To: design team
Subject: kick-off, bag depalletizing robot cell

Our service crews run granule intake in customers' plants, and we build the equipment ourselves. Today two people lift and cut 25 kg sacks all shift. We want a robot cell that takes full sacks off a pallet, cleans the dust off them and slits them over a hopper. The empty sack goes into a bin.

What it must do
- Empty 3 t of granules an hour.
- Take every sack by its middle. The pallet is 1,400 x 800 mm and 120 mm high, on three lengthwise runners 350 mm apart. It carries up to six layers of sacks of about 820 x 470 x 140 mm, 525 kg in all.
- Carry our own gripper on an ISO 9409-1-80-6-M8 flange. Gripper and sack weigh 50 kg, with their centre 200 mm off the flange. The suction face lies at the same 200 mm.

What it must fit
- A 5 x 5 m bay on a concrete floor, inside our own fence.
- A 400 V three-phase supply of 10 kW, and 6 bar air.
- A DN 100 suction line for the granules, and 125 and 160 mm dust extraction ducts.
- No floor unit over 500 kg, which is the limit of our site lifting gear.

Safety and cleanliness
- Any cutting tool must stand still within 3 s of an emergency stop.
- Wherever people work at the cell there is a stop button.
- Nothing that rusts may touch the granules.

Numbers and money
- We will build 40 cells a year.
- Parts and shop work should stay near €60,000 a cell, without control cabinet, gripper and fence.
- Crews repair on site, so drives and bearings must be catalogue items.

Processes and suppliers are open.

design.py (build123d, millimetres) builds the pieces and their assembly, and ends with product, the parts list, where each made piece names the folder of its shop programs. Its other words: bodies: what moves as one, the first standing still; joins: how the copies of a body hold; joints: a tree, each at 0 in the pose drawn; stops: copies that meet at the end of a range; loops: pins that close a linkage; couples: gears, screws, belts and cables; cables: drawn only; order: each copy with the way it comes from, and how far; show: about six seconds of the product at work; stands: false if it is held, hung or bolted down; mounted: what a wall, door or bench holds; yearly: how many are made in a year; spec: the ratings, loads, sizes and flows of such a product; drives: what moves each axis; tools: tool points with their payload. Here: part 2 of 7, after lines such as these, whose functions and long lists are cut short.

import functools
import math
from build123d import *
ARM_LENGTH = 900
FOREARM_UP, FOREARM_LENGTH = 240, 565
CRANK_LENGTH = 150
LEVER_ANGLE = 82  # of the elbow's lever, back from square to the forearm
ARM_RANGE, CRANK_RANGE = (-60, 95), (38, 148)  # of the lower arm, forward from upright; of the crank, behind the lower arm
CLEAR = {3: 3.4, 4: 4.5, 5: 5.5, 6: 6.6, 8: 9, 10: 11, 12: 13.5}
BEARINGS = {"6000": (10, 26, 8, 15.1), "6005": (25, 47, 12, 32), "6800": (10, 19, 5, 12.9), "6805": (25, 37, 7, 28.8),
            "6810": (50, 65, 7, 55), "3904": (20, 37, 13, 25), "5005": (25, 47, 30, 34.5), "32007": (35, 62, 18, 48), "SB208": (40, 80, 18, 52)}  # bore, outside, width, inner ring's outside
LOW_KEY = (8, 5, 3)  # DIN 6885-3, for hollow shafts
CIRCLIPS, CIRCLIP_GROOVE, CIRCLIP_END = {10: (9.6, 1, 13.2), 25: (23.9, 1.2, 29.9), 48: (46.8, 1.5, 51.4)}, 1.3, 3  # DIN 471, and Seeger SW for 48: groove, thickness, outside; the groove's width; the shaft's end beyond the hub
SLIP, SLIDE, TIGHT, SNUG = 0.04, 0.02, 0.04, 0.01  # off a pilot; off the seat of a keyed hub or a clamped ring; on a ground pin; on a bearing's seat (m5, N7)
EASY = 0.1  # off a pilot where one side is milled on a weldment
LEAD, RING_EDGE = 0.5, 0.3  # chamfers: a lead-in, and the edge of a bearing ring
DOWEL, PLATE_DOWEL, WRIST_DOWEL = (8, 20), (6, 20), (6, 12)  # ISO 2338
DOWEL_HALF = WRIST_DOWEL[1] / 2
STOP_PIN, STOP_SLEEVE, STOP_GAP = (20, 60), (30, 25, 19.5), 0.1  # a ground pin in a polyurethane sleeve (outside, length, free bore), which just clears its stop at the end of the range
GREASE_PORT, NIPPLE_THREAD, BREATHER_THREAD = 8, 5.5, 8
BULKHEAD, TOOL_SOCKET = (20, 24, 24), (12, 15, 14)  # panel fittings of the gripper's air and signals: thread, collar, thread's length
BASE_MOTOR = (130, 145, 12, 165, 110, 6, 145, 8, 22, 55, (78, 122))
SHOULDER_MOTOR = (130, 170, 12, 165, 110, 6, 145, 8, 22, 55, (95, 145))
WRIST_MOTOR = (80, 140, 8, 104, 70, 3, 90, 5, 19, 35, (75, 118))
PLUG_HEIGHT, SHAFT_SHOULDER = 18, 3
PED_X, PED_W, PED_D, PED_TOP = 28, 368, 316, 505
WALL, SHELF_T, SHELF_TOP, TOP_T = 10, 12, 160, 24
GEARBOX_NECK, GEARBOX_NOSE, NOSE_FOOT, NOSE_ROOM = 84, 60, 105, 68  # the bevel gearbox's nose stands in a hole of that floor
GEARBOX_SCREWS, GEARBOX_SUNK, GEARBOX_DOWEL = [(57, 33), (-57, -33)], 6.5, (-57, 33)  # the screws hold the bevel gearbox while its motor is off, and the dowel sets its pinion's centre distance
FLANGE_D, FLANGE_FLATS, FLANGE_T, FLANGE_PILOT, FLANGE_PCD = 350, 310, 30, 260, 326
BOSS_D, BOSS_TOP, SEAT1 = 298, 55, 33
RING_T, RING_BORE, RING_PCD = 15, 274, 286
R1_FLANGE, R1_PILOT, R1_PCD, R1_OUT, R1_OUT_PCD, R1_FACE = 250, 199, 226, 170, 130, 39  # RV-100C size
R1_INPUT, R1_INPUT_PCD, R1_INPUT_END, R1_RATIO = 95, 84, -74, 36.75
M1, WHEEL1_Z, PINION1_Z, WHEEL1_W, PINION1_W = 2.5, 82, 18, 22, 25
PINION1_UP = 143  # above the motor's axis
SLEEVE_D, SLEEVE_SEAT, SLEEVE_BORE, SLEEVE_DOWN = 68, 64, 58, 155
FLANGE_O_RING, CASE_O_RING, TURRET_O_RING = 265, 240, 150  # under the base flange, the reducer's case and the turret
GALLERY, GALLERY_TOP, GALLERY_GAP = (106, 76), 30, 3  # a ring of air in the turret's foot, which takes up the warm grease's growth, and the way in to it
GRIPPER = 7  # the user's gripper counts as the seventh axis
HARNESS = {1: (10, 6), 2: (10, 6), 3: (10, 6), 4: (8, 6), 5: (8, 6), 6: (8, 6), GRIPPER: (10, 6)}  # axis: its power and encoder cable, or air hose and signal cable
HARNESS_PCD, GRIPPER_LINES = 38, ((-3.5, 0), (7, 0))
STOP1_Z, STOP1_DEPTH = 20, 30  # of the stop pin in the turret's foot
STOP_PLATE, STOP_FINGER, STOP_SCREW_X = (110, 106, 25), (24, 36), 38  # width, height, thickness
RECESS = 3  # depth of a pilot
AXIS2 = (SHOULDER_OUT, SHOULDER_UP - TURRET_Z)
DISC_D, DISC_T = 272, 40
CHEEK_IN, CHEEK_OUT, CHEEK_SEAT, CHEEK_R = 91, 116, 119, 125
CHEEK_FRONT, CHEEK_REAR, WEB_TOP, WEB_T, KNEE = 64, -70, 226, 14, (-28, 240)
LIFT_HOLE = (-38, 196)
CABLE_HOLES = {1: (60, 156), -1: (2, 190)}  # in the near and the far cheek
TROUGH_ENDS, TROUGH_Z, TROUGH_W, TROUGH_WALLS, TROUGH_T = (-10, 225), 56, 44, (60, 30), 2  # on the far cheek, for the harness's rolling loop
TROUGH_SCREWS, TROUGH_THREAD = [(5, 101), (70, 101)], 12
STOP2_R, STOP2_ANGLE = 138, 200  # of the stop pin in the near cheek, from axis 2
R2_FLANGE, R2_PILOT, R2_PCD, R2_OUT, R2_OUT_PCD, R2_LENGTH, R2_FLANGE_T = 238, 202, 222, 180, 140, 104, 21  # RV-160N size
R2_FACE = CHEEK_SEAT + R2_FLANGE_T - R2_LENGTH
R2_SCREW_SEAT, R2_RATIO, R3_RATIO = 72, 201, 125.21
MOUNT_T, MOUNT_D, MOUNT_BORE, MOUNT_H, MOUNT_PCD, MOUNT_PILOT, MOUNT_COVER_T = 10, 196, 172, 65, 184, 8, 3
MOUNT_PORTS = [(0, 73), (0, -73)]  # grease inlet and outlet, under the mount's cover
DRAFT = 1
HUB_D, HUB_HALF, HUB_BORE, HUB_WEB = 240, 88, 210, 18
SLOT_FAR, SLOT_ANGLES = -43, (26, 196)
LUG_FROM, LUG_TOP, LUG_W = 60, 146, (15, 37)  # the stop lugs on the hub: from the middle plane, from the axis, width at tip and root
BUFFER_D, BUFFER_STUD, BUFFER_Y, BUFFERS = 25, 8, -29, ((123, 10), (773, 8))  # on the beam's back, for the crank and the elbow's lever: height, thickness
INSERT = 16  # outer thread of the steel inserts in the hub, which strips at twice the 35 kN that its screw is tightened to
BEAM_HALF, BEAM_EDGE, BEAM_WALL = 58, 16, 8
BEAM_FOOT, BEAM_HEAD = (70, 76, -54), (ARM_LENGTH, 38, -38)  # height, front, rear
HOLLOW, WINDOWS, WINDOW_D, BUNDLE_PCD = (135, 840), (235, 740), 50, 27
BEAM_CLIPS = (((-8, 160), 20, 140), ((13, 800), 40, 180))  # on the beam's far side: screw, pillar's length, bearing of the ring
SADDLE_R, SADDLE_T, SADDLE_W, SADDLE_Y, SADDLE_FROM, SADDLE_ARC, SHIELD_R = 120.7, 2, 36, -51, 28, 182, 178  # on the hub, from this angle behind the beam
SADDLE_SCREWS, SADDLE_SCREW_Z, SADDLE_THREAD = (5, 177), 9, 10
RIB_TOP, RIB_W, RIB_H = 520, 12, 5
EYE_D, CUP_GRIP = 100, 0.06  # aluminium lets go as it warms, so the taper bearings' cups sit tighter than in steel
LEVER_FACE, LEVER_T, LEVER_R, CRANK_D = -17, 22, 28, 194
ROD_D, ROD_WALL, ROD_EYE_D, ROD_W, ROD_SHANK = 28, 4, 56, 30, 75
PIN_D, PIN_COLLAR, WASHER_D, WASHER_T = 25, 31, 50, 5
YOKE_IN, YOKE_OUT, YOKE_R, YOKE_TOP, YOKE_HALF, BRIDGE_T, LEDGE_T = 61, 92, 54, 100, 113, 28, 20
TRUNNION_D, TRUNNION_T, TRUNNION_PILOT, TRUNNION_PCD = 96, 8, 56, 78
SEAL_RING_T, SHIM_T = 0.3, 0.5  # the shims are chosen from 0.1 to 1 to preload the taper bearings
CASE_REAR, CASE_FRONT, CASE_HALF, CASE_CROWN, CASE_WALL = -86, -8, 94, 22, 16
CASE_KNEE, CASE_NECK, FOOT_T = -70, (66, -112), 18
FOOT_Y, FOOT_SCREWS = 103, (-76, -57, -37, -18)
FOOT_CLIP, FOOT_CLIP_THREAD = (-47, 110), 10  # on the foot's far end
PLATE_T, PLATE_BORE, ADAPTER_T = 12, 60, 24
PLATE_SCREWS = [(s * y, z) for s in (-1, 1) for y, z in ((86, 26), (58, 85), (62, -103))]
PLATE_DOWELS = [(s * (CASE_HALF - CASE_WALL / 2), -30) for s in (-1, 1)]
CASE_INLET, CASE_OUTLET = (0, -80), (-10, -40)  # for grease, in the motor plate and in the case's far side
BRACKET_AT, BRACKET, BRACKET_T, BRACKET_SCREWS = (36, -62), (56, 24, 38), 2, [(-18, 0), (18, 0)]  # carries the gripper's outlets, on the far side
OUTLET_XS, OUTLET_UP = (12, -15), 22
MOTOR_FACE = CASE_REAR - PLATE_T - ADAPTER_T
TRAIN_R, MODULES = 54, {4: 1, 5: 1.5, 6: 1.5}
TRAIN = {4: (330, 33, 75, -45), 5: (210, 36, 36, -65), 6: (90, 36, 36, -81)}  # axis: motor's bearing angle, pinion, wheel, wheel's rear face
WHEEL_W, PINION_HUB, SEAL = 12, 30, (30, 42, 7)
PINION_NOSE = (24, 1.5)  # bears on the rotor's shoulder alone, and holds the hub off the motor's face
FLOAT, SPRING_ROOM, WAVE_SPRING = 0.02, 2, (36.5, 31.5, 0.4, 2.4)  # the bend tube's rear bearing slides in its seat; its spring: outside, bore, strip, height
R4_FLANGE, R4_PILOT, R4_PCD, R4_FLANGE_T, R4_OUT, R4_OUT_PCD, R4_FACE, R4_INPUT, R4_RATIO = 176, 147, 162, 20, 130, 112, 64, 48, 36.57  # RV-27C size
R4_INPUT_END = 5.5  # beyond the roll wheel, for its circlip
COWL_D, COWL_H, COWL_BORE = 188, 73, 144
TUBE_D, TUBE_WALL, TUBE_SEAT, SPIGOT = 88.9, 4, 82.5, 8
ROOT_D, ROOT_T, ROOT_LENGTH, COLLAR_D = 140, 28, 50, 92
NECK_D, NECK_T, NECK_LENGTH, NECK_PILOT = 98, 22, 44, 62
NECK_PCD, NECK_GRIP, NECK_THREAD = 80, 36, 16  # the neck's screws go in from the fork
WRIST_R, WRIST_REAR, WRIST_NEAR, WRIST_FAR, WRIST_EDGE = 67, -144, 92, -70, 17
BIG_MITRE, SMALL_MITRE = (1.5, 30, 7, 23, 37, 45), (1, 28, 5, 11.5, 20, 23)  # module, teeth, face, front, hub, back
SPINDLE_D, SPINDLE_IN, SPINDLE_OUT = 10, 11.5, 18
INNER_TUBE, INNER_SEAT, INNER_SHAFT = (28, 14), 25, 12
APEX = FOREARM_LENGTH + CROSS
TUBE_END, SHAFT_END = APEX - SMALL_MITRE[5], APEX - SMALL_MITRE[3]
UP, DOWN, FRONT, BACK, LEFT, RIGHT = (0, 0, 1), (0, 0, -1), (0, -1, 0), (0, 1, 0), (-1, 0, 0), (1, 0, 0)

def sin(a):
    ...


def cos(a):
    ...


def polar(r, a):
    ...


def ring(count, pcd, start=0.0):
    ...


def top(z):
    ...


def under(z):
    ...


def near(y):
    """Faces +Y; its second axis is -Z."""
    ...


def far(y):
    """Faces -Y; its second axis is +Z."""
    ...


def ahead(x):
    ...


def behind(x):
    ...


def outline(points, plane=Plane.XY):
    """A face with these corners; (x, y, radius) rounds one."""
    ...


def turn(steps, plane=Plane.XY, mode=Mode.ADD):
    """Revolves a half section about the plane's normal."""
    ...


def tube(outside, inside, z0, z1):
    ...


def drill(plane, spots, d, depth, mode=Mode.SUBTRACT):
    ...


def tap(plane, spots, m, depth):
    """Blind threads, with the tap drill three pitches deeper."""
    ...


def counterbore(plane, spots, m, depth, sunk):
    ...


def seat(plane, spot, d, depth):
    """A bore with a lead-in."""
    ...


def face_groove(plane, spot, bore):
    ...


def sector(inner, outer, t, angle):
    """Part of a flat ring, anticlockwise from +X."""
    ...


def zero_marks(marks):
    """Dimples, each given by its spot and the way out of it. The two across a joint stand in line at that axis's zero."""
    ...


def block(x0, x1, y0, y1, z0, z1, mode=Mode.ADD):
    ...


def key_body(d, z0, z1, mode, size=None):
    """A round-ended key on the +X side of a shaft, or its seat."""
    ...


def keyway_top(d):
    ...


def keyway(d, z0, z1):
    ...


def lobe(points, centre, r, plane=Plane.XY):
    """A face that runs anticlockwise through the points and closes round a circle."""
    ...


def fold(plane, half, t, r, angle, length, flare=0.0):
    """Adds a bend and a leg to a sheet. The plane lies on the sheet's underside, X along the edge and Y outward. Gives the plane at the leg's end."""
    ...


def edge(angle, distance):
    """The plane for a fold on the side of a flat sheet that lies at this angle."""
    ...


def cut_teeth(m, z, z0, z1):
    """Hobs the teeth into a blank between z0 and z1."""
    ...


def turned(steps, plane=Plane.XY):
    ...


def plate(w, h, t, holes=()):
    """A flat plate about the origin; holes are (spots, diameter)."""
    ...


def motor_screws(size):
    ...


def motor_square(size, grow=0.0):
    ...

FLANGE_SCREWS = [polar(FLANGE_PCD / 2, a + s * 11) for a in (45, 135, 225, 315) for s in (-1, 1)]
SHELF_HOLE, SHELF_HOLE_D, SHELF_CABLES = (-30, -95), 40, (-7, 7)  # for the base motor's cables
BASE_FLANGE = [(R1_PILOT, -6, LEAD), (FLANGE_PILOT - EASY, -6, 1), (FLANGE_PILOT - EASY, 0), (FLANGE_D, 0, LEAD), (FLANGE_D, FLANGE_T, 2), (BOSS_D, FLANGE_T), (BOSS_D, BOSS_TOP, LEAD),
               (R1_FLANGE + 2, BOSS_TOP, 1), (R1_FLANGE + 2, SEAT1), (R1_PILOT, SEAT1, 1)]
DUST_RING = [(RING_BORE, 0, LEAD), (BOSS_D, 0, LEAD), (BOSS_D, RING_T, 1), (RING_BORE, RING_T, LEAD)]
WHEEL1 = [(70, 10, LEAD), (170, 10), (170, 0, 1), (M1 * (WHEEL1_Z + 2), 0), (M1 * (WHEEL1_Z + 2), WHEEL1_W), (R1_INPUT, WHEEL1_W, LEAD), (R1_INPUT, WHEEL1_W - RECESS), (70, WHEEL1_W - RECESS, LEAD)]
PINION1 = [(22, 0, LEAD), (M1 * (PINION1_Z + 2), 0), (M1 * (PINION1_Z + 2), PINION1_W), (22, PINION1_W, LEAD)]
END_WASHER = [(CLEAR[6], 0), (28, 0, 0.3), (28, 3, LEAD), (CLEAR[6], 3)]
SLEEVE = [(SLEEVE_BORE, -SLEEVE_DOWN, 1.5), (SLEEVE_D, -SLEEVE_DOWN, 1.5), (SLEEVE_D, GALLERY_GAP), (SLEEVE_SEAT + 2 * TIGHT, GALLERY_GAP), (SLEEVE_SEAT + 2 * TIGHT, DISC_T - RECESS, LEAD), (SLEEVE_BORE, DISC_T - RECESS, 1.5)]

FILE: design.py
R1_SCREWS, R1_OUT_SCREWS, WHEEL1_SCREWS, RING_SCREWS = ring(12, R1_PCD, 15), ring(8, R1_OUT_PCD, 22.5), ring(6, R1_INPUT_PCD), ring(12, RING_PCD, 15)
R1_SCREW_SEAT = -12
STOP_SCREWS, STOP_THREAD = [(s * STOP_SCREW_X, FLANGE_T / 2) for s in (-1, 1)], 24
STOP_PIN_STEPS = [(0, 0), (STOP_PIN[0] + TIGHT, 0, 1), (STOP_PIN[0] + TIGHT, STOP_PIN[1], 1), (0, STOP_PIN[1])]
RING_MARKS = [((0, RING_BORE / 2 + 4, RING_T), UP)]


def make_base_flange():
    with BuildPart() as part:
        turn(BASE_FLANGE)
        block(-FLANGE_FLATS / 2, FLANGE_FLATS / 2, -FLANGE_FLATS / 2, FLANGE_FLATS / 2, -10, 100, Mode.INTERSECT)
        counterbore(top(FLANGE_T), FLANGE_SCREWS, 10, FLANGE_T, 10)
        counterbore(under(-6), R1_SCREWS, 10, SEAT1 + 6, 12)
        tap(top(BOSS_TOP), RING_SCREWS, 5, 12)
        face_groove(top(SEAT1), (0, 0), CASE_O_RING)
        tap(near(FLANGE_FLATS / 2), [(x, -z) for x, z in STOP_SCREWS], 12, STOP_THREAD)
    return part.part


def make_stop_plate():
    """Its finger ends axis 1's travel both ways."""
    (width, height, t), (finger, length) = STOP_PLATE, STOP_FINGER
    half = [(width / 2, 1), (width / 2, FLANGE_T, 10), (finger / 2, height - length, 10), (finger / 2, height, 4)]
    with BuildPart() as part:
        extrude(outline([*half, *[(-p[0], *p[1:]) for p in half[::-1]]]), t)
        drill(top(t), STOP_SCREWS, CLEAR[12], t)
    return part.part


def make_stop_pin():
    return turned(STOP_PIN_STEPS)


def make_stop_sleeve():
    outside, length, bore = STOP_SLEEVE
    return turned(tube(outside, bore, 0, length))


def make_dust_ring():
    with BuildPart() as part:
        turn(DUST_RING)
        counterbore(top(RING_T), RING_SCREWS, 5, RING_T, 5)
        zero_marks(RING_MARKS)
    return part.part


def make_reducer1_case():
    """Hollow cycloidal reducer, open below and with its own lip seal above."""
    with BuildPart() as part:
        turn([(R1_OUT + 0.1, -33), (R1_PILOT - SLIP, -33, 1), (R1_PILOT - SLIP, 0), (R1_FLANGE, 0), (R1_FLANGE, 22, 1), (R1_PILOT, 22), (R1_PILOT, 32, 1), (R1_OUT + 0.1, 32),
              (R1_OUT + 0.1, 20), (R1_OUT + 12.1, 20), (R1_OUT + 12.1, -15), (R1_OUT + 0.1, -15)])
        drill(under(0), R1_SCREWS, 10, 22)
    return part.part


def make_reducer1_output():
    with BuildPart() as part:
        turn([(R1_INPUT + 0.1, -25), (R1_OUT, -25), (R1_OUT, -14.95), (R1_OUT + 12, -14.95), (R1_OUT + 12, 19.95), (R1_OUT, 19.95), (R1_OUT, 33), (R1_OUT - SLIP, 33), (R1_OUT - SLIP, R1_FACE, LEAD),
              (71, R1_FACE), (71, 10.05), (R1_INPUT + 8.1, 10.05), (R1_INPUT + 8.1, -5.05), (R1_INPUT + 0.1, -5.05)])
        counterbore(under(-25), R1_OUT_SCREWS, 12, R1_FACE + 25, 25 + R1_SCREW_SEAT)
    return part.part


def make_reducer1_input():
    with BuildPart() as part:
        turn([(72, R1_INPUT_END), (R1_INPUT - SLIP, R1_INPUT_END, LEAD), (R1_INPUT - SLIP, -26), (R1_INPUT, -26), (R1_INPUT, -5), (R1_INPUT + 8, -5), (R1_INPUT + 8, 10), (72, 10)])
        drill(under(R1_INPUT_END), WHEEL1_SCREWS, 6, 15)
    return part.part


def make_base_wheel():
    with BuildPart() as part:
        turn(WHEEL1)
        cut_teeth(M1, WHEEL1_Z, 0, WHEEL1_W)
        drill(top(WHEEL1_W), WHEEL1_SCREWS, CLEAR[6], WHEEL1_W)
    return part.part


def make_base_pinion():
    with BuildPart() as part:
        turn(PINION1)
        cut_teeth(M1, PINION1_Z, 0, PINION1_W)
        keyway(22, 0, PINION1_W)
    return part.part


def make_end_washer():
    return turned(END_WASHER)


def make_cable_sleeve():
    return turned(SLEEVE)


def in_sleeve(axis, k):
    return GRIPPER_LINES[k] if axis == GRIPPER else polar(HARNESS_PCD / 2, 36 * (2 * (axis - 2) + k) + 90)


def cable_insert(bore, depth, cables):
    """A rubber insert that seals a bore and grips the cables in it: (spot, diameter)."""
    with BuildPart() as part:
        turn([(0, -depth), (bore + 0.4, -depth, 2), (bore + 0.4, 0), (bore + 6, 0), (bore + 6, 3, 1), (0, 3)])
        for at, d in cables:
            drill(top(3), [at], d + 0.2, depth + 3)
    return part.part


def make_harness_clamp():
    return cable_insert(SLEEVE_BORE, 20, [(in_sleeve(axis, k), d) for axis in range(2, GRIPPER + 1) for k, d in enumerate(HARNESS[axis])])


def make_shelf_grommet():
    return cable_insert(SHELF_HOLE_D, 30, [((x, 0), d) for x, d in zip(SHELF_CABLES, HARNESS[1])])


GEARBOX_FACE = PED_D / 2 - WALL
BEVEL_CONE = [(0, 20), (39.8, 20), (59.8, 30), (59.8, 42)]


def make_gearbox_case():
    """Right-angle servo gearbox: the motor comes from -Y, the output points up.."""
    with BuildPart() as part:
        Box(110, 110, 110)
        chamfer(part.edges(), 6)
        turn([(0, 50), (90, 50), (90, GEARBOX_FACE), (BASE_MOTOR[4] - SLIP, GEARBOX_FACE), (BASE_MOTOR[4] - SLIP, GEARBOX_FACE + 2.5, LEAD), (0, GEARBOX_FACE + 2.5)], far(0))
        extrude(far(-GEARBOX_FACE) * motor_square(BASE_MOTOR), -18)
        turn([(0, 50), (GEARBOX_NECK, 50), (GEARBOX_NECK, NOSE_FOOT), (GEARBOX_NOSE, NOSE_FOOT), (GEARBOX_NOSE, PINION1_UP - 8, 2), (0, PINION1_UP - 8)])
        drill(far(-GEARBOX_FACE), motor_screws(BASE_MOTOR), 8, 18)
        drill(far(-GEARBOX_FACE), GEARBOX_SCREWS, 5, 12)
        drill(far(-GEARBOX_FACE), [GEARBOX_DOWEL], DOWEL[0], 12)
        turn([(0, 19.95), (60.1, 19.95), (60.1, 42.05), (40.1, 42.05), (40.1, GEARBOX_FACE + RECESS), (0, GEARBOX_FACE + RECESS)], far(0), Mode.SUBTRACT)
        turn([(0, 19.95), (60.1, 19.95), (60.1, 42.05), (38.1, 42.05), (38.1, 50), (50.1, 50), (50.1, 100.05), (30.1, 100.05), (30.1, PINION1_UP), (0, PINION1_UP)], mode=Mode.SUBTRACT)
    return part.part


def make_gearbox_input():
    """Along +Z toward the motor."""
    end = PED_D / 2 - 8
    with BuildPart() as part:
        turn([*BEVEL_CONE, (40, 42), (40, end), (22, end, LEAD), (22, end - 50), (0, end - 50)])
        block(-keyway_top(22), 0, -3, 3, end - 50, end, Mode.SUBTRACT)
    return part.part


def make_gearbox_output():
    end = PINION1_UP + PINION1_W - 1
    with BuildPart() as part:
        turn([*BEVEL_CONE, (38, 42), (38, 50.05), (50, 50.05), (50, 100), (30, 100), (30, PINION1_UP), (22, PINION1_UP), (22, end, LEAD), (0, end)])
        key_body(22, PINION1_UP + 2, end - 2, Mode.ADD)
        drill(top(end), [(0, 0)], 6, 18)
    return part.part


# ================================================================ turret
R2_SCREWS, R2_OUT_SCREWS, MOUNT_SCREWS = ring(18, R2_PCD, 10), ring(12, R2_OUT_PCD), ring(6, MOUNT_PCD, 30)
STOP2_AT = (AXIS2[0] + STOP2_R * cos(STOP2_ANGLE), AXIS2[1] + STOP2_R * sin(STOP2_ANGLE))
BREATHER_AT = (sum(GALLERY) / 4, 0)
TROUGH_X = sum(TROUGH_ENDS) / 2
TURRET_MARKS = [((0, DISC_D / 2, 5), BACK), ((AXIS2[0], -CHEEK_IN - 4, AXIS2[1] + CHEEK_R), UP)]


def cheek_outline():
    return lobe([(*KNEE, 30), (CHEEK_REAR, WEB_TOP, 10), (CHEEK_REAR, 14), (CHEEK_FRONT, 14), (CHEEK_FRONT, DISC_T + 14, 40)], AXIS2, CHEEK_R)


def turret_casting(stock=0.0):
    """Two cheeks and a rear web on a round foot."""
    with BuildPart() as part:
        turn([(0, -stock), (DISC_D, -stock), (DISC_D, DISC_T - 2, 4), (2 * CHEEK_IN - 6, DISC_T), (0, DISC_T)])
        cheek = extrude(far(-CHEEK_IN) * cheek_outline(), CHEEK_OUT - CHEEK_IN, taper=DRAFT, mode=Mode.PRIVATE)
        add([cheek, mirror(cheek, Plane.XZ, mode=Mode.PRIVATE)])
        inside = CHEEK_REAR + WEB_T
        web = [(CHEEK_REAR + 1, -CHEEK_IN - 9), (inside + 9, -CHEEK_IN - 9), (inside + 9, -CHEEK_IN), (inside, -CHEEK_IN, 8), (inside, CHEEK_IN, 8), (inside + 9, CHEEK_IN), (inside + 9, CHEEK_IN + 9), (CHEEK_REAR + 1, CHEEK_IN + 9)]
        extrude(outline(web, top(DISC_T - 4)), WEB_TOP - DISC_T - 3)
        for s in (-1, 1):
            blend = [(s * (CHEEK_IN + 1), DISC_T - 4), (s * (CHEEK_IN - 13), DISC_T - 4), (s * (CHEEK_IN - 13), DISC_T), (s * CHEEK_IN, DISC_T, 12), (s * CHEEK_IN, DISC_T + 13), (s * (CHEEK_IN + 1), DISC_T + 13)]
            extrude(outline(blend, ahead(inside - 1)), CHEEK_FRONT - inside - 1)
        for side in (near(CHEEK_OUT), far(-CHEEK_OUT)):
            hub = Plane(Pos(AXIS2[0], 0, AXIS2[1]) * side.location)
            turn([(0, -1), (R2_FLANGE + 8, -1), (R2_FLANGE + 6, CHEEK_SEAT - CHEEK_OUT + stock), (0, CHEEK_SEAT - CHEEK_OUT + stock)], hub)
        drill(far(-CHEEK_SEAT - stock), [AXIS2], R2_PILOT - 2 * stock, 2 * (CHEEK_SEAT + stock))
    return part.part


def make_turret():
    with BuildPart() as part:
        add(turret_casting())
        seat(under(0), (0, 0), R1_OUT, RECESS)
        drill(under(RECESS), [(0, 0)], GALLERY[0], GALLERY_GAP)
        turn(tube(*GALLERY, RECESS, GALLERY_TOP), mode=Mode.SUBTRACT)
        seat(under(RECESS + GALLERY_GAP), (0, 0), SLEEVE_SEAT, DISC_T)
        drill(top(DISC_T), [BREATHER_AT], GREASE_PORT, DISC_T - GALLERY_TOP)
        face_groove(under(RECESS), (0, 0), TURRET_O_RING)
        tap(under(RECESS), R1_OUT_SCREWS, 12, 23)
        for side, s in ((far(-CHEEK_SEAT), 1), (near(CHEEK_SEAT), -1)):
            thick = CHEEK_SEAT - CHEEK_IN
            seat(side, (AXIS2[0], s * AXIS2[1]), R2_PILOT, thick)
            tap(side, [(AXIS2[0] + x, s * AXIS2[1] + y) for x, y in R2_SCREWS], 8, 17)
            drill(side, [(LIFT_HOLE[0], s * LIFT_HOLE[1])], 20, thick)
            drill(side, [(CABLE_HOLES[-s][0], s * CABLE_HOLES[-s][1])], 32, thick)
        drill(far(-CHEEK_OUT), TROUGH_SCREWS, CLEAR[6], CHEEK_OUT - CHEEK_IN - TROUGH_THREAD)
        drill(far(-CHEEK_OUT), TROUGH_SCREWS, 6, CHEEK_OUT - CHEEK_IN)
        drill(far(-DISC_D / 2), [(0, STOP1_Z)], STOP_PIN[0], STOP1_DEPTH)
        drill(far(CHEEK_IN), [STOP2_AT], STOP_PIN[0], CHEEK_OUT - CHEEK_IN)
        zero_marks(TURRET_MARKS)
    return part.part


def make_cable_trough():
    """The conduit's loop rolls along it as the lower arm winds the conduit on and off."""
    length, bend = TROUGH_ENDS[1] - TROUGH_ENDS[0], 2 * TROUGH_T
    with BuildPart() as part:
        add(plate(length, TROUGH_W - 2 * bend, TROUGH_T))
        for angle, height in zip((270, 90), TROUGH_WALLS):
            fold(edge(angle, TROUGH_W / 2 - bend), length / 2, TROUGH_T, TROUGH_T, 90, height - bend)
        drill(far(-TROUGH_W / 2), [(x - TROUGH_X, z - TROUGH_Z) for x, z in TROUGH_SCREWS], CLEAR[6], TROUGH_T)
    return part.part


# ================================================================ shoulder drives: the same pieces for axes 2 and 3
SEAL_GROOVE = (R2_OUT - 3.1, -4.6, 2.65)  # diameter, start, width
MOTOR_STEP, MOTOR_THREAD = (SHOULDER_MOTOR[4] + 5.2, 1.5), 10  # the O-ring's step under the motor; the motor's threads are blind, so that no grease passes it
MOUNT = [(SHOULDER_MOTOR[4], -MOUNT_PILOT, LEAD), (R2_OUT - SLIP, -MOUNT_PILOT, LEAD), (R2_OUT - SLIP, 0), (R2_FLANGE, 0, LEAD), (R2_FLANGE, MOUNT_T, 1), (MOUNT_D, MOUNT_T), (MOUNT_D, MOUNT_H, LEAD),
         (MOUNT_BORE, MOUNT_H, LEAD), (MOUNT_BORE, MOUNT_T), (MOTOR_STEP[0], MOUNT_T), (MOTOR_STEP[0], MOUNT_T - MOTOR_STEP[1]), (SHOULDER_MOTOR[4], MOUNT_T - MOTOR_STEP[1], 0.3)]


def make_reducer2_case():
    """Cycloidal reducer with through bolts; z = 0 is its output face."""
    shoulder = R2_LENGTH - R2_FLANGE_T
    with BuildPart() as part:
        turn([(R2_OUT + 0.1, 6), (R2_PILOT - SLIP, 6, 1), (R2_PILOT - SLIP, shoulder), (R2_FLANGE, shoulder), (R2_FLANGE, R2_LENGTH, LEAD), (R2_OUT, R2_LENGTH, LEAD), (R2_OUT, 97.5), (R2_OUT + 0.1, 97.5),
              (R2_OUT + 0.1, 70), (R2_OUT + 10.1, 70), (R2_OUT + 10.1, 25), (R2_OUT + 0.1, 25)])
        drill(top(R2_LENGTH), R2_SCREWS, CLEAR[8], R2_FLANGE_T)
    return part.part


def make_reducer2_output():
    with BuildPart() as part:
        turn([(0, 0), (R2_OUT - SLIP, 0, LEAD), (R2_OUT - SLIP, 5), (R2_OUT, 5), (R2_OUT, 25.05), (R2_OUT + 10, 25.05), (R2_OUT + 10, 69.95), (R2_OUT, 69.95), (R2_OUT, 95),
              (40.1, 95), (40.1, 50.05), (48.1, 50.05), (48.1, 29.95), (0, 29.95)])
        counterbore(top(95), R2_OUT_SCREWS, 12, 95, 95 - R2_SCREW_SEAT)
    return part.part


def make_reducer2_input():
    end = R2_LENGTH + MOUNT_T - 8
    with BuildPart() as part:
        turn([(0, 30), (48, 30), (48, 50), (40, 50), (40, end), (22, end, LEAD), (22, end - 50), (0, end - 50)])
        keyway(22, end - 50, end)
    return part.part


def make_motor_mount():
    groove, start, width = SEAL_GROOVE
    with BuildPart() as part:
        turn(MOUNT)
        turn(tube(R2_OUT, groove, start, start + width), mode=Mode.SUBTRACT)
        drill(top(MOUNT_T), R2_SCREWS, CLEAR[8], MOUNT_T)
        tap(top(MOUNT_T), motor_screws(SHOULDER_MOTOR), 8, MOTOR_THREAD)
        tap(top(MOUNT_H), MOUNT_SCREWS, 4, 9)
        drill(top(MOUNT_T), MOUNT_PORTS, GREASE_PORT, MOUNT_T + MOUNT_PILOT)
    return part.part


def o_ring(bore):
    """Of 2 mm cord, drawn unsqueezed."""
    with BuildPart() as part:
        Torus(bore / 2 + 1, 1)
    return part.part


def make_mount_cover():
    with BuildPart() as part:
        with BuildSketch():
            Circle(MOUNT_D / 2)
            add(motor_square(SHOULDER_MOTOR, 1), mode=Mode.SUBTRACT)
            RectangleRounded(SHOULDER_MOTOR[0] / 2 + PLUG_HEIGHT + 2, 30, 3, align=(Align.MIN, Align.CENTER), mode=Mode.SUBTRACT)
        extrude(amount=MOUNT_COVER_T)
        drill(top(MOUNT_COVER_T), MOUNT_SCREWS, CLEAR[4], MOUNT_COVER_T)
    return part.part


# ================================================================ lower arm
ARM_MARKS = [((0, 4 - HUB_HALF, HUB_D / 2), UP), ((EYE_D / 2, 3 - BEAM_HALF, ARM_LENGTH), RIGHT)]
SADDLE_SEAT = far(SADDLE_Y).location * Rot(0, 0, 90 + SADDLE_FROM)
SADDLE_HOLES = [Rot(0, 0, a) * Pos(0, 0, SADDLE_SCREW_Z) * ahead(SADDLE_R).location for a in SADDLE_SCREWS]
BEAM_CLIP_SPOTS = [at for at, length, angle in BEAM_CLIPS]


def beam_faces(z):
    """Front and rear of the beam at this height."""
    part = (z - BEAM_FOOT[0]) / (BEAM_HEAD[0] - BEAM_FOOT[0])
    return [a + (b - a) * part for a, b in zip(BEAM_FOOT[1:], BEAM_HEAD[1:])]


def beam_section(z, wall=0.0):
    front, rear = beam_faces(z)
    front, rear, half, edge_w = front - wall, rear + wall, BEAM_HALF - wall, BEAM_EDGE - 0.5 * wall
    crown = (half - edge_w) * math.tan(math.radians(DRAFT))
    side = [(front, half - edge_w), (front - edge_w, half), (rear + edge_w, half), (rear, half - edge_w)]
    return outline([(front + crown, 0), *side, (rear - crown, 0), *[(x, -y) for x, y in side[::-1]]], top(z))


def buffer_seat(z):
    """A plane on the beam's back, in the crank's way."""
    rear, slope = beam_faces(z)[1], math.tan(math.radians(DRAFT))
    return Plane((rear - (BEAM_HALF - BEAM_EDGE + BUFFER_Y) * slope, BUFFER_Y, z), z_dir=(-1, -slope, beam_faces(z + 1)[1] - rear))


def barrel(d, half, crown_at=0.0):
    """A round boss with draft both ways from the parting."""
    return [(0, -half), (d, -half), (d + 2 * half * math.tan(math.radians(DRAFT)), crown_at), (d, half), (0, half)]


def arm_body(stock=0.0):
    """The lower arm's outside: hub with its two stop lugs, tapered beam, edge ribs and elbow eye."""
    with BuildPart() as part:
        turn(barrel(HUB_D, HUB_HALF), near(0))
        loft([beam_section(BEAM_FOOT[0]), beam_section(BEAM_HEAD[0])], ruled=True)
        turn(barrel(EYE_D, BEAM_HALF + 1 + stock), Plane(Pos(0, 0, ARM_LENGTH) * near(0).location))
        for face, way in ((0, -1), (1, 1)):
            x0, x1 = (beam_faces(z)[face] + way * (BEAM_EDGE + 1) for z in (100, RIB_TOP))
            strip = [(x0, 100), (x0 + way * RIB_W, 100), (x1 + way * RIB_W, RIB_TOP - 20), (x1 + way * 4, RIB_TOP), (x1, RIB_TOP)]
            rib = extrude(outline(strip, far(1 - BEAM_HALF)), RIB_H + 1, taper=10, mode=Mode.PRIVATE)
            add([rib, mirror(rib, Plane.XZ, mode=Mode.PRIVATE)])
        for lean, side in zip(ARM_RANGE, (-1, 1)):
            clear, root = STOP_SLEEVE[0] / 2 + STOP_GAP, HUB_BORE / 2
            lug = [(root, side * clear), (LUG_TOP, side * clear, 2), (LUG_TOP, side * (clear + LUG_W[0]), 6), (root, side * (clear + LUG_W[1]))]
            extrude(outline([(p[0], -p[1], *p[2:]) for p in lug], Plane(near(LUG_FROM).location * Rot(0, 0, -STOP2_ANGLE - lean))), HUB_HALF - LUG_FROM, taper=DRAFT)
    return part.part


def beam_core(prints=0.0):
    with BuildPart() as part:
        loft([beam_section(z, BEAM_WALL) for z in HOLLOW], ruled=True)
        drill(far(-BEAM_HALF - RIB_H - prints), [(0, z) for z in WINDOWS], WINDOW_D, BEAM_HALF + prints, Mode.ADD)
    return part.part


def hub_core(prints=0.0):
    """The room for the far reducer and the crank, and the slot that crank and rod swing in."""
    first, last = SLOT_ANGLES
    with BuildPart() as part:
        drill(far(-HUB_HALF - prints), [(0, 0)], HUB_BORE, HUB_HALF + prints + HUB_WEB, Mode.ADD)
        reach = HUB_D / 2 + 3 + prints
        with BuildSketch(far(SLOT_FAR)):
            with BuildLine():
                Polyline(polar(reach, 90 + first), (0, 0), polar(reach, 90 + last))
                CenterArc((0, 0), reach, 90 + first, last - first)
            make_face()
        extrude(amount=SLOT_FAR - HUB_WEB)
    return part.part


def arm_casting(stock=0.0):
    floor = R2_FACE + RECESS
    with BuildPart() as part:
        add(arm_body(stock))
        turn([(0, floor + stock), (HUB_BORE - 4, floor + stock), (HUB_BORE - 4, floor + 4), (HUB_BORE, HUB_HALF), (0, HUB_HALF)], near(0), Mode.SUBTRACT)
    return part.part


def make_lower_arm():
    bore, outside, width, race = BEARINGS["32007"]
    with BuildPart() as part:
        add(arm_casting())
        add([beam_core(), hub_core()], mode=Mode.SUBTRACT)
        seat(near(R2_FACE + RECESS), (0, 0), R2_OUT, RECESS)
        drill(near(R2_FACE), R2_OUT_SCREWS, INSERT, R2_FACE - HUB_WEB)
        for z, t in BUFFERS:
            tap(buffer_seat(z), [(0, 0)], 6, BUFFER_STUD + 2)
        for hole in SADDLE_HOLES:
            tap(Plane(SADDLE_SEAT * hole), [(0, 0)], 5, SADDLE_THREAD)
        drill(far(-BEAM_HALF), BEAM_CLIP_SPOTS, 6, BEAM_WALL)
        zero_marks(ARM_MARKS)
        drill(far(-BEAM_HALF - 1), [(0, ARM_LENGTH)], outside - 8, 2 * BEAM_HALF + 2)
        seat(far(-BEAM_HALF - 1), (0, ARM_LENGTH), outside - CUP_GRIP, width + 1)
        seat(near(BEAM_HALF + 1), (0, -ARM_LENGTH), outside - CUP_GRIP, width + 1)
    return part.part


def make_saddle():
    """A smooth band on the hub's far rim, on which the conduit winds.."""
    with BuildPart() as part:
        sector(SADDLE_R, SADDLE_R + SADDLE_T, SADDLE_W, SADDLE_ARC)
        for hole in SADDLE_HOLES:
            drill(Plane(hole).offset(SADDLE_T), [(0, 0)], CLEAR[5], 2 * SADDLE_T)
    return part.part


def make_crank_shield():
    """Stands on the saddle's inner edge, between the conduit and the crank's slot and pin.."""
    with BuildPart() as part:
        sector(SADDLE_R + SADDLE_T, SHIELD_R, SADDLE_T, SADDLE_ARC)
        fillet(part.edges().filter_by(Axis.Z).sort_by_distance((0, 0, 0))[-2:], 20)
    return part.part


def make_buffer(t):
    return turned([(0, -BUFFER_STUD), (6, -BUFFER_STUD, 0.6), (6, 0), (BUFFER_D, 0), (BUFFER_D, t, 1), (0, t)])

def in_bundle(axis, k):
    """The air hose lies in the middle of seven cables."""
    return (0, 0) if (axis, k) == (GRIPPER, 0) else ring(7, BUNDLE_PCD)[min(2 * (axis - 4) + k, 6)]


def make_grommet():
    """Its web seals round the lines of the wrist and the gripper, which the clip beside it grips."""
    with BuildPart() as part:
        turn([(0, -4), (WINDOW_D - 8, -4), (WINDOW_D - 8, -BEAM_WALL - 2), (WINDOW_D + 3, -BEAM_WALL - 2), (WINDOW_D + 3, -BEAM_WALL), (WINDOW_D, -BEAM_WALL), (WINDOW_D, 0), (WINDOW_D + 3, 0), (WINDOW_D + 3, 2), (0, 2)])
        for axis in range(4, GRIPPER + 1):
            for k, d in enumerate(HARNESS[axis]):
                drill(top(2), [in_bundle(axis, k)], d + 0.2, 6)
    return part.part


# ================================================================ crank and rod
ROD_PIN = [(0, 1 - LEVER_T), (PIN_D + TIGHT, 1 - LEVER_T, 1), (PIN_D + TIGHT, 0), (PIN_COLLAR, 0), (PIN_COLLAR, -LEVER_FACE - ROD_W / 2), (PIN_D, -LEVER_FACE - ROD_W / 2),
           (PIN_D, ROD_W / 2 - LEVER_FACE - 0.5, LEAD), (0, ROD_W / 2 - LEVER_FACE - 0.5)]
PIN_WASHER = [(CLEAR[8], 0), (PIN_COLLAR, 0), (PIN_COLLAR, 1), (WASHER_D, 1), (WASHER_D, WASHER_T, 1), (CLEAR[8], WASHER_T)]
PIN_THREAD, ROD_SEAT = 14, BEARINGS["5005"][1] - 3 * SNUG  # P7


def make_crank():
    """The pin lies on +X; z = 0 is the face toward its reducer. The arm is swept back, so that it folds close to the beam."""
    pin = Vector(CRANK_LENGTH, 0)
    lead, trail = pin + Vector(polar(LEVER_R, 122)), pin + Vector(polar(LEVER_R, -68))
    with BuildPart() as part:
        with BuildSketch() as shape:
            Circle(CRANK_D / 2)
            add(outline([(0, 0), tuple(trail + Vector(polar(100, 202)))[:2], tuple(trail)[:2], tuple(pin)[:2], tuple(lead)[:2], tuple(lead + Vector(polar(60, 212)))[:2]]))
            with Locations(pin):
                Circle(LEVER_R)
            fillet(shape.vertices().filter_by(lambda v: abs(Vector(v).length - CRANK_D / 2) < 0.01 and v.X > 0), 12)
        extrude(amount=LEVER_T)
        seat(under(0), (0, 0), R2_OUT, RECESS)
        drill(top(LEVER_T), R2_OUT_SCREWS, 12, LEVER_T)
        seat(top(LEVER_T), (CRANK_LENGTH, 0), PIN_D, LEVER_T)
    return part.part


def make_rod_pin():
    with BuildPart() as part:
        turn(ROD_PIN)
        tap(under(ROD_PIN[0][1]), [(0, 0)], 8, PIN_THREAD)
        tap(top(ROD_PIN[-1][1]), [(0, 0)], 8, PIN_THREAD)
    return part.part


def make_pin_washer():
    return turned(PIN_WASHER)


def make_rod_eye():
    """The shank points along +X."""
    with BuildPart() as part:
        with BuildSketch(top(-ROD_W / 2)) as shape:
            Circle(ROD_EYE_D / 2)
            Rectangle(ROD_SHANK, ROD_W + 6, align=(Align.MIN, Align.CENTER))
            fillet(shape.vertices().filter_by(lambda v: 0 < v.X < ROD_EYE_D / 2), 20)
        extrude(amount=ROD_W)
        seat(top(ROD_W / 2), (0, 0), ROD_SEAT, ROD_W)
    return part.part


ROD_TUBE = ARM_LENGTH - 2 * ROD_SHANK


def make_rod_tube():
    with BuildPart() as part:
        turn(tube(ROD_D, ROD_D - 2 * ROD_WALL, 0, ROD_TUBE))
        drill(ahead(ROD_D / 2), [(0, ROD_TUBE / 2)], 3, ROD_D / 2)  # weld vent
    return part.part


# ================================================================ elbow
LEVER_PIN = polar(CRANK_LENGTH, 90 + LEVER_ANGLE)
TRUNNION_SCREWS = ring(8, TRUNNION_PCD, 22.5)
FOOT_SPOTS = [(x, s * FOOT_Y) for x in FOOT_SCREWS for s in (-1, 1)]
FOOT_DOWELS = [((CASE_REAR + CASE_FRONT) / 2, s * 45) for s in (-1, 1)]
YOKE_MARKS = [((YOKE_R, -YOKE_IN - 4, 0), RIGHT)]
CONE_BORE, CONE_FACE = BEARINGS["32007"][0], BEAM_HALF - YOKE_OUT
CONE_START, SHIM_FACE = CONE_FACE - BEARINGS["32007"][2], CONE_FACE + SEAL_RING_T + SHIM_T
TRUNNION = [(0, CONE_START), (CONE_BORE - SLIDE, CONE_START, 1), (CONE_BORE - SLIDE, SHIM_FACE), (44, SHIM_FACE), (44, YOKE_IN - YOKE_OUT),
            (TRUNNION_PILOT - SLIP, YOKE_IN - YOKE_OUT, 1), (TRUNNION_PILOT - SLIP, 0), (TRUNNION_D, 0), (TRUNNION_D, TRUNNION_T, 1), (0, TRUNNION_T)]


def yoke_casting(stock=0.0):
    """A clevis under a ledge, with the rod's lever behind it."""
    roof, ceiling = YOKE_TOP + stock, YOKE_TOP - BRIDGE_T
    with BuildPart() as part:
        side = lobe([(CASE_FRONT + 22, ceiling), (CASE_FRONT, YOKE_TOP - 4), (CASE_REAR, YOKE_TOP - 4), (CASE_REAR, ceiling - 6)], (0, 0), YOKE_R)
        cheek = extrude(far(-YOKE_IN) * side, YOKE_OUT - 2 - YOKE_IN, taper=DRAFT, mode=Mode.PRIVATE)
        add([cheek, mirror(cheek, Plane.XZ, mode=Mode.PRIVATE)])
        for face in (near(YOKE_OUT - 2), far(2 - YOKE_OUT)):
            turn([(0, -1), (TRUNNION_D + 8, -1), (TRUNNION_D + 6, 2 + stock), (0, 2 + stock)], face)
        under_ledge = YOKE_TOP - LEDGE_T
        half = [(YOKE_HALF, roof), (YOKE_HALF, under_ledge + 0.6, 3), (YOKE_OUT - 3, under_ledge, 5), (YOKE_OUT - 3, ceiling - 9), (YOKE_IN, ceiling - 10), (YOKE_IN, ceiling, 8)]
        bridge = extrude(outline([*half, *[(-p[0], *p[1:]) for p in half[::-1]]], ahead(CASE_REAR)), CASE_FRONT - CASE_REAR, mode=Mode.PRIVATE)
        tips = [(CASE_FRONT - 2.2, YOKE_HALF), (CASE_REAR + 2.2, YOKE_HALF)]
        add(bridge & extrude(outline([(CASE_FRONT, 0), *tips, (CASE_REAR, 0), *[(x, -y) for x, y in tips[::-1]]]), 2 * YOKE_TOP, mode=Mode.PRIVATE))
        lever = lobe([(CASE_REAR + 50, ceiling + 2), (CASE_REAR + 50, YOKE_TOP - 6), (CASE_REAR, YOKE_TOP - 6)], LEVER_PIN, LEVER_R + 2)
        extrude(far(LEVER_FACE - 1) * lever, LEVER_T - 2)
        drill(far(LEVER_FACE - LEVER_T - stock), [LEVER_PIN], 2 * LEVER_R - 8, LEVER_T + 2 * stock, Mode.ADD)
    return part.part


def make_yoke():
    with BuildPart() as part:
        add(yoke_casting())
        for face in (near(YOKE_OUT), far(-YOKE_OUT)):
            seat(face, (0, 0), TRUNNION_PILOT, YOKE_OUT - YOKE_IN)
            tap(face, TRUNNION_SCREWS, 6, 14)
        seat(far(LEVER_FACE - LEVER_T), LEVER_PIN, PIN_D, LEVER_T)
        drill(top(YOKE_TOP), FOOT_SPOTS, 8, LEDGE_T)
        drill(top(YOKE_TOP), FOOT_DOWELS, DOWEL[0], 12)
        zero_marks(YOKE_MARKS)
    return part.part


def make_trunnion():
    with BuildPart() as part:
        turn(TRUNNION)
        counterbore(top(TRUNNION_T), TRUNNION_SCREWS, 6, TRUNNION_T, 3)
    return part.part


def make_seal_ring():
    """A Nilos ring: clamped on the inner ring, its lip runs on the outer ring.."""
    t = SEAL_RING_T
    return turned([(CONE_BORE + 0.1, 0), (46, 0), (48, 0.5), (59.4, 0.5), (59.4, 0.03), (60, 0.03), (60, 0.5 + t), (48, 0.5 + t), (46, t), (CONE_BORE + 0.1, t)])


# ================================================================ gear case and the wrist's three motors; Z runs along the forearm, Y is up
FOOT = YOKE_TOP - FOREARM_UP
R4_SCREWS, R4_OUT_SCREWS = ring(8, R4_PCD, 22.5), ring(8, R4_OUT_PCD, 22.5)
ADAPTER_SCREWS = motor_screws(WRIST_MOTOR)
MOTOR_SPOTS = {axis: polar(TRAIN_R, train[0]) for axis, train in TRAIN.items()}
COWL = [(R4_FLANGE + 0.4, 0.5, LEAD), (COWL_D, 0.5, LEAD), (COWL_D, COWL_H, 3), (COWL_BORE, COWL_H, LEAD), (COWL_BORE, R4_FLANGE_T), (R4_FLANGE + 0.4, R4_FLANGE_T)]
COWL_MARKS = [((0, COWL_BORE / 2 + 4, COWL_H), UP)]
BRACKET_SPOTS = [(BRACKET_AT[0] + x, BRACKET_AT[1] + y) for x, y in BRACKET_SCREWS]
FOOT_CLIP_SPOT = (FOREARM_UP - FOOT_CLIP[1], FOOT_CLIP[0])
OUTLET_FACE = near(BRACKET[1] / 2 + 2 * BRACKET_T)


def case_outline(wall=0.0):
    """Round above, flat at the sides, drawn in below."""
    half, neck = CASE_HALF - wall, (CASE_NECK[0] - 0.6 * wall, CASE_NECK[1] + 1.3 * wall)
    low = [(half, CASE_KNEE + 0.4 * wall, 14), (*neck, 14)]
    with BuildSketch() as shape:
        add(outline([(half, CASE_CROWN), *low, *[(-x, y, r) for x, y, r in low[::-1]], (-half, CASE_CROWN)]))
        with BuildLine():
            CenterArc((0, CASE_CROWN), half, 0, 180)
            Line((-half, CASE_CROWN), (half, CASE_CROWN))
        make_face()
    return shape.face()


def make_gear_case():
    length = CASE_FRONT - CASE_REAR
    with BuildPart() as part:
        with BuildSketch(top(CASE_REAR)) as shape:
            add(case_outline())
            on_slant = lambda y: (CASE_NECK[0] + (y - CASE_NECK[1]) * (CASE_HALF - CASE_NECK[0]) / (CASE_KNEE - CASE_NECK[1]), y)
            stem = [(YOKE_HALF, FOOT), (YOKE_HALF, FOOT + FOOT_T, 2), (*on_slant(FOOT + FOOT_T), 11), on_slant(CASE_NECK[1] + 12)]
            add(outline([*stem, *[(-p[0], *p[1:]) for p in stem[::-1]]]))
        extrude(amount=length)
        extrude(top(CASE_REAR) * case_outline(CASE_WALL), length - CASE_WALL, mode=Mode.SUBTRACT)
        seat(top(CASE_FRONT), (0, 0), R4_PILOT, CASE_WALL)
        tap(top(CASE_FRONT), R4_SCREWS, 6, 11)
        tap(under(CASE_REAR), [(x, -y) for x, y in PLATE_SCREWS], 6, 14)
        sole = Plane((0, FOOT, 0), (1, 0, 0), (0, -1, 0))
        drill(sole, [(y, x) for x, y in FOOT_SPOTS], CLEAR[8], FOOT_T)
        drill(sole, [(y, x) for x, y in FOOT_DOWELS], DOWEL[0], 12)
        drill(under(CASE_REAR), [(x, -y) for x, y in PLATE_DOWELS], PLATE_DOWEL[0], PLATE_DOWEL[1] / 2)
        drill(behind(-CASE_HALF), [CASE_OUTLET], GREASE_PORT, CASE_WALL)
        tap(behind(-CASE_HALF), BRACKET_SPOTS, 5, 10)
        tap(behind(-YOKE_HALF), [FOOT_CLIP_SPOT], 6, FOOT_CLIP_THREAD)
    return part.part


def make_outlet_bracket():
    width, foot, height = BRACKET
    with BuildPart() as part:
        add(plate(width, foot, BRACKET_T, [(BRACKET_SCREWS, CLEAR[5])]))
        fold(edge(90, foot / 2), width / 2, BRACKET_T, BRACKET_T, 90, height - 2 * BRACKET_T)
        for x, size in zip(OUTLET_XS, (BULKHEAD, TOOL_SOCKET)):
            drill(OUTLET_FACE, [(x, -OUTLET_UP)], size[0] + 0.5, BRACKET_T)
    return part.part


def make_motor_plate():
    """z = 0 is its outer face."""
    with BuildPart() as part:
        extrude(case_outline(), PLATE_T)
        for x, y in MOTOR_SPOTS.values():
            seat(under(0), (x, -y), PLATE_BORE, PLATE_T)
            drill(top(PLATE_T), [(x + dx, y + dy) for dx, dy in ADAPTER_SCREWS], 5, PLATE_T)
        counterbore(under(0), [(x, -y) for x, y in PLATE_SCREWS], 6, PLATE_T, 6.5)
        drill(top(PLATE_T), PLATE_DOWELS, PLATE_DOWEL[0], PLATE_T)
        drill(top(PLATE_T), [CASE_INLET], GREASE_PORT, PLATE_T)
    return part.part


def make_motor_adapter():
    """z = 0 is the motor's face."""
    with BuildPart() as part:
        extrude(motor_square(WRIST_MOTOR), ADAPTER_T)
        drill(top(ADAPTER_T + RECESS), [(0, 0)], PLATE_BORE - SLIP, RECESS, Mode.ADD)
        drill(top(ADAPTER_T + RECESS), [(0, 0)], PINION_HUB + 4, ADAPTER_T + RECESS)
        seat(top(ADAPTER_T + RECESS), (0, 0), SEAL[1], SEAL[2])
        seat(under(0), (0, 0), WRIST_MOTOR[4], WRIST_MOTOR[5] + 1)
        drill(top(ADAPTER_T), ADAPTER_SCREWS, CLEAR[5], ADAPTER_T)
    return part.part


def pinion_teeth(axis):
    """Where a wrist pinion's teeth begin and end, from the motor's face."""
    start = TRAIN[axis][3] - 1 - MOTOR_FACE
    return start, start + WHEEL_W + 2


def pinion_blank(axis):
    (start, end), tip = pinion_teeth(axis), MODULES[axis] * (TRAIN[axis][1] + 2)
    nose, hub_face = PINION_NOSE[0], SHAFT_SHOULDER + PINION_NOSE[1]
    return [(19, SHAFT_SHOULDER, LEAD), (nose, SHAFT_SHOULDER), (nose, hub_face), (PINION_HUB, hub_face, 1), (PINION_HUB, start), (tip, start), (tip, end), (19, end, LEAD)]


def make_pinion(axis):
    with BuildPart() as part:
        turn(pinion_blank(axis))
        cut_teeth(MODULES[axis], TRAIN[axis][1], *pinion_teeth(axis))
        keyway(19, 0, pinion_teeth(axis)[1])
    return part.part


WHEEL_HUBS = {4: (R4_INPUT, 0, 0), 5: (INNER_SEAT, 36, 8), 6: (SPINDLE_D, 15, 4)}  # bore, hub, its length


def wheel_blank(axis):
    (bore, hub, proud), tip = WHEEL_HUBS[axis], MODULES[axis] * (TRAIN[axis][2] + 2)
    return [(bore, 0, LEAD), (tip, 0), (tip, WHEEL_W), *([(hub, WHEEL_W), (hub, WHEEL_W + proud, proud / 4)] if hub else []), (bore, WHEEL_W + proud, LEAD)]


def make_wheel(axis):
    with BuildPart() as part:
        turn(wheel_blank(axis))
        cut_teeth(MODULES[axis], TRAIN[axis][2], 0, WHEEL_W)
        keyway(WHEEL_HUBS[axis][0], 0, WHEEL_W + WHEEL_HUBS[axis][2])
    return part.part


def make_reducer4_case():
    """Hollow cycloidal reducer."""
    with BuildPart() as part:
        turn([(R4_OUT + 0.1, -10), (R4_PILOT - SLIP, -10, 1), (R4_PILOT - SLIP, 0), (R4_FLANGE, 0), (R4_FLANGE, R4_FLANGE_T, LEAD), (COWL_BORE - 2, R4_FLANGE_T), (COWL_BORE - 2, 58), (R4_OUT + 0.1, 58),
              (R4_OUT + 0.1, 40), (R4_OUT + 6.1, 40), (R4_OUT + 6.1, 10), (R4_OUT + 0.1, 10)])
        drill(top(R4_FLANGE_T), R4_SCREWS, CLEAR[6], R4_FLANGE_T)
    return part.part


def make_reducer4_output():
    with BuildPart() as part:
        turn([(54.1, -6), (R4_OUT, -6), (R4_OUT, 10.05), (R4_OUT + 6, 10.05), (R4_OUT + 6, 39.95), (R4_OUT, 39.95), (R4_OUT, R4_FACE, LEAD), (NECK_PILOT, R4_FACE, LEAD), (NECK_PILOT, R4_FACE - 5),
              (43, R4_FACE - 5), (43, 20.05), (62.1, 20.05), (62.1, 4.95), (54.1, 4.95)])
        drill(top(R4_FACE), R4_OUT_SCREWS, 8, 18)
    return part.part


def make_reducer4_input():
    end, (groove, t, outside) = TRAIN[4][3] - CASE_FRONT, CIRCLIPS[R4_INPUT]
    bore, floor = BEARINGS["6805"][1] + FLOAT, end + BEARINGS["6805"][2] + SPRING_ROOM
    with BuildPart() as part:
        turn([(bore, end - R4_INPUT_END, LEAD), (R4_INPUT - SLIDE, end - R4_INPUT_END, LEAD), (R4_INPUT - SLIDE, end + WHEEL_W), (54, end + WHEEL_W), (54, 5), (62, 5), (62, 20), (33.5, 20), (33.5, floor), (bore, floor)])
        turn(tube(outside, groove, end - t - 0.1, end), mode=Mode.SUBTRACT)
        key_body(R4_INPUT, end + 1, end + WHEEL_W - 1, Mode.ADD)
    return part.part


def make_wave_spring():
    """Three waves with a gap, 3 high when free."""
    outside, bore, t, height = WAVE_SPRING
    lift = lambda a: (height - t) / 2 * sin(3 * a) - t / 2
    with BuildPart() as part:
        loft([Rot(0, 0, a) * outline([(bore / 2, lift(a)), (outside / 2, lift(a)), (outside / 2, lift(a) + t), (bore / 2, lift(a) + t)], Plane.XZ) for a in range(0, 360, 10)])
    return part.part


def make_cowl():
    with BuildPart() as part:
        turn(COWL)
        counterbore(top(COWL_H), R4_SCREWS, 6, COWL_H - R4_FLANGE_T, 12)
        zero_marks(COWL_MARKS)
    return part.part


# ================================================================ forearm: a tube welded between two hubs and machined as one, with two shafts inside
TUBE_BORE = TUBE_D - 2 * TUBE_WALL
ROOT_AT, NECK_AT = CASE_FRONT + R4_FACE, FOREARM_LENGTH + WRIST_REAR
TUBE_LENGTH = NECK_AT - NECK_LENGTH - ROOT_AT - ROOT_LENGTH
NECK_SCREWS, NECK_DOWEL = [polar(NECK_PCD / 2, side + 30 * k) for side in (90, 270) for k in (-1, 0, 1)], (NECK_PCD / 2, 0)
ROOT_MARKS = [((0, ROOT_D / 2, COWL_H - R4_FACE + 4), BACK)]
FOREARM_TUBE = [(TUBE_SEAT, 0), (TUBE_D, 0), (TUBE_D, TUBE_LENGTH), (TUBE_SEAT, TUBE_LENGTH), (TUBE_SEAT, TUBE_LENGTH - SPIGOT - 1), (TUBE_BORE, TUBE_LENGTH - SPIGOT - 1), (TUBE_BORE, SPIGOT + 1), (TUBE_SEAT, SPIGOT + 1)]
MITRE_BACK = APEX - BIG_MITRE[5]
FRONT_BEARING = MITRE_BACK - BEARINGS["6005"][2]
ROOT = [(48, -4, LEAD), (NECK_PILOT - SLIP, -4, LEAD), (NECK_PILOT - SLIP, 0), (ROOT_D, 0, LEAD), (ROOT_D, ROOT_T, 3), (COLLAR_D, ROOT_T), (COLLAR_D, ROOT_LENGTH, LEAD),
        (TUBE_SEAT - 0.1, ROOT_LENGTH), (TUBE_SEAT - 0.1, ROOT_LENGTH + SPIGOT, 1), (72, ROOT_LENGTH + SPIGOT, LEAD), (72, 12), (48, 12, LEAD)]
NECK = [(72, -NECK_LENGTH - SPIGOT, LEAD), (TUBE_SEAT - 0.1, -NECK_LENGTH - SPIGOT, 1), (TUBE_SEAT - 0.1, -NECK_LENGTH), (COLLAR_D, -NECK_LENGTH, LEAD), (COLLAR_D, -NECK_T), (NECK_D, -NECK_T, 1), (NECK_D, 0, LEAD),
        (NECK_PILOT - EASY, 0), (NECK_PILOT - EASY, 5, LEAD), (47 - SNUG, 5, LEAD), (47 - SNUG, FRONT_BEARING - NECK_AT), (41, FRONT_BEARING - NECK_AT), (41, -NECK_T), (72, -NECK_T)]
TUBE_START, SHAFT_START = TRAIN[5][3], TRAIN[6][3]
TUBE_SHOULDER = TRAIN[4][3] + BEARINGS["6805"][2]
SMALL_SEAT = BEARINGS["6800"][1:3]
BEND_TUBE = [(SMALL_SEAT[0] - SNUG, TUBE_START - CIRCLIP_END, 0.3), (INNER_SEAT - SLIDE, TUBE_START - CIRCLIP_END, LEAD), (INNER_SEAT - SLIDE, TRAIN[4][3]), (INNER_SEAT + SNUG, TRAIN[4][3] + LEAD),
             (INNER_SEAT + SNUG, TUBE_SHOULDER), (INNER_TUBE[0], TUBE_SHOULDER), (INNER_TUBE[0], FRONT_BEARING), (INNER_SEAT + SNUG, FRONT_BEARING), (INNER_SEAT + SNUG, MITRE_BACK - LEAD), (INNER_SEAT - SLIDE, MITRE_BACK),
             (INNER_SEAT - SLIDE, TUBE_END, LEAD), (SMALL_SEAT[0] - SNUG, TUBE_END, 0.3), (SMALL_SEAT[0] - SNUG, TUBE_END - SMALL_SEAT[1]), (INNER_TUBE[1], TUBE_END - SMALL_SEAT[1]),
             (INNER_TUBE[1], TUBE_START + SMALL_SEAT[1]), (SMALL_SEAT[0] - SNUG, TUBE_START + SMALL_SEAT[1])]
TWIST_SHAFT = [(0, SHAFT_START - CIRCLIP_END), (SPINDLE_D - SLIDE, SHAFT_START - CIRCLIP_END, LEAD), (SPINDLE_D - SLIDE, TUBE_START), (SPINDLE_D + SNUG, TUBE_START + LEAD), (SPINDLE_D + SNUG, TUBE_START + SMALL_SEAT[1]),
               (INNER_SHAFT, TUBE_START + SMALL_SEAT[1]), (INNER_SHAFT, TUBE_END - SMALL_SEAT[1]), (SPINDLE_D + SNUG, TUBE_END - SMALL_SEAT[1]), (SPINDLE_D + SNUG, TUBE_END - LEAD), (SPINDLE_D - SLIDE, TUBE_END),
               (SPINDLE_D - SLIDE, SHAFT_END, LEAD), (0, SHAFT_END)]
TUBE_KEY, SMALL_KEY = 12, 10
TUBE_KEYS, SHAFT_KEYS = (TUBE_START + 7, TUBE_END - 7 - TUBE_KEY), (SHAFT_START + 3, SHAFT_END - 1 - SMALL_KEY)


def make_forearm_root():
    with BuildPart() as part:
        turn(ROOT)
        counterbore(top(ROOT_T), R4_OUT_SCREWS, 8, ROOT_T, 8)
        zero_marks(ROOT_MARKS)
    return part.part


def make_forearm_tube():
    return turned(FOREARM_TUBE)


def make_forearm_neck():
    with BuildPart() as part:
        turn(NECK)
        tap(top(0), NECK_SCREWS, 8, NECK_THREAD)
        drill(top(0), [NECK_DOWEL], WRIST_DOWEL[0], DOWEL_HALF)
    return part.part


def keyed_shaft(steps, d, starts, length, circlip_at=None, key=None):
    with BuildPart() as part:
        turn(steps)
        if circlip_at:
            turn(tube(d + 1, CIRCLIPS[d][0], circlip_at - CIRCLIP_GROOVE, circlip_at), mode=Mode.SUBTRACT)
        for z in starts:
            key_body(d, z, z + length, Mode.SUBTRACT, key)
    return part.part


def make_bend_tube():
    """Drives axis 5. Its front bearing locates it, and the rear one floats against a spring, so the forearm may be 0.5 long or short."""
    return keyed_shaft(BEND_TUBE, INNER_SEAT, TUBE_KEYS, TUBE_KEY, TUBE_START, LOW_KEY)


def make_twist_shaft():
    """Drives axis 6."""
    return keyed_shaft(TWIST_SHAFT, SPINDLE_D, SHAFT_KEYS, SMALL_KEY, SHAFT_START)
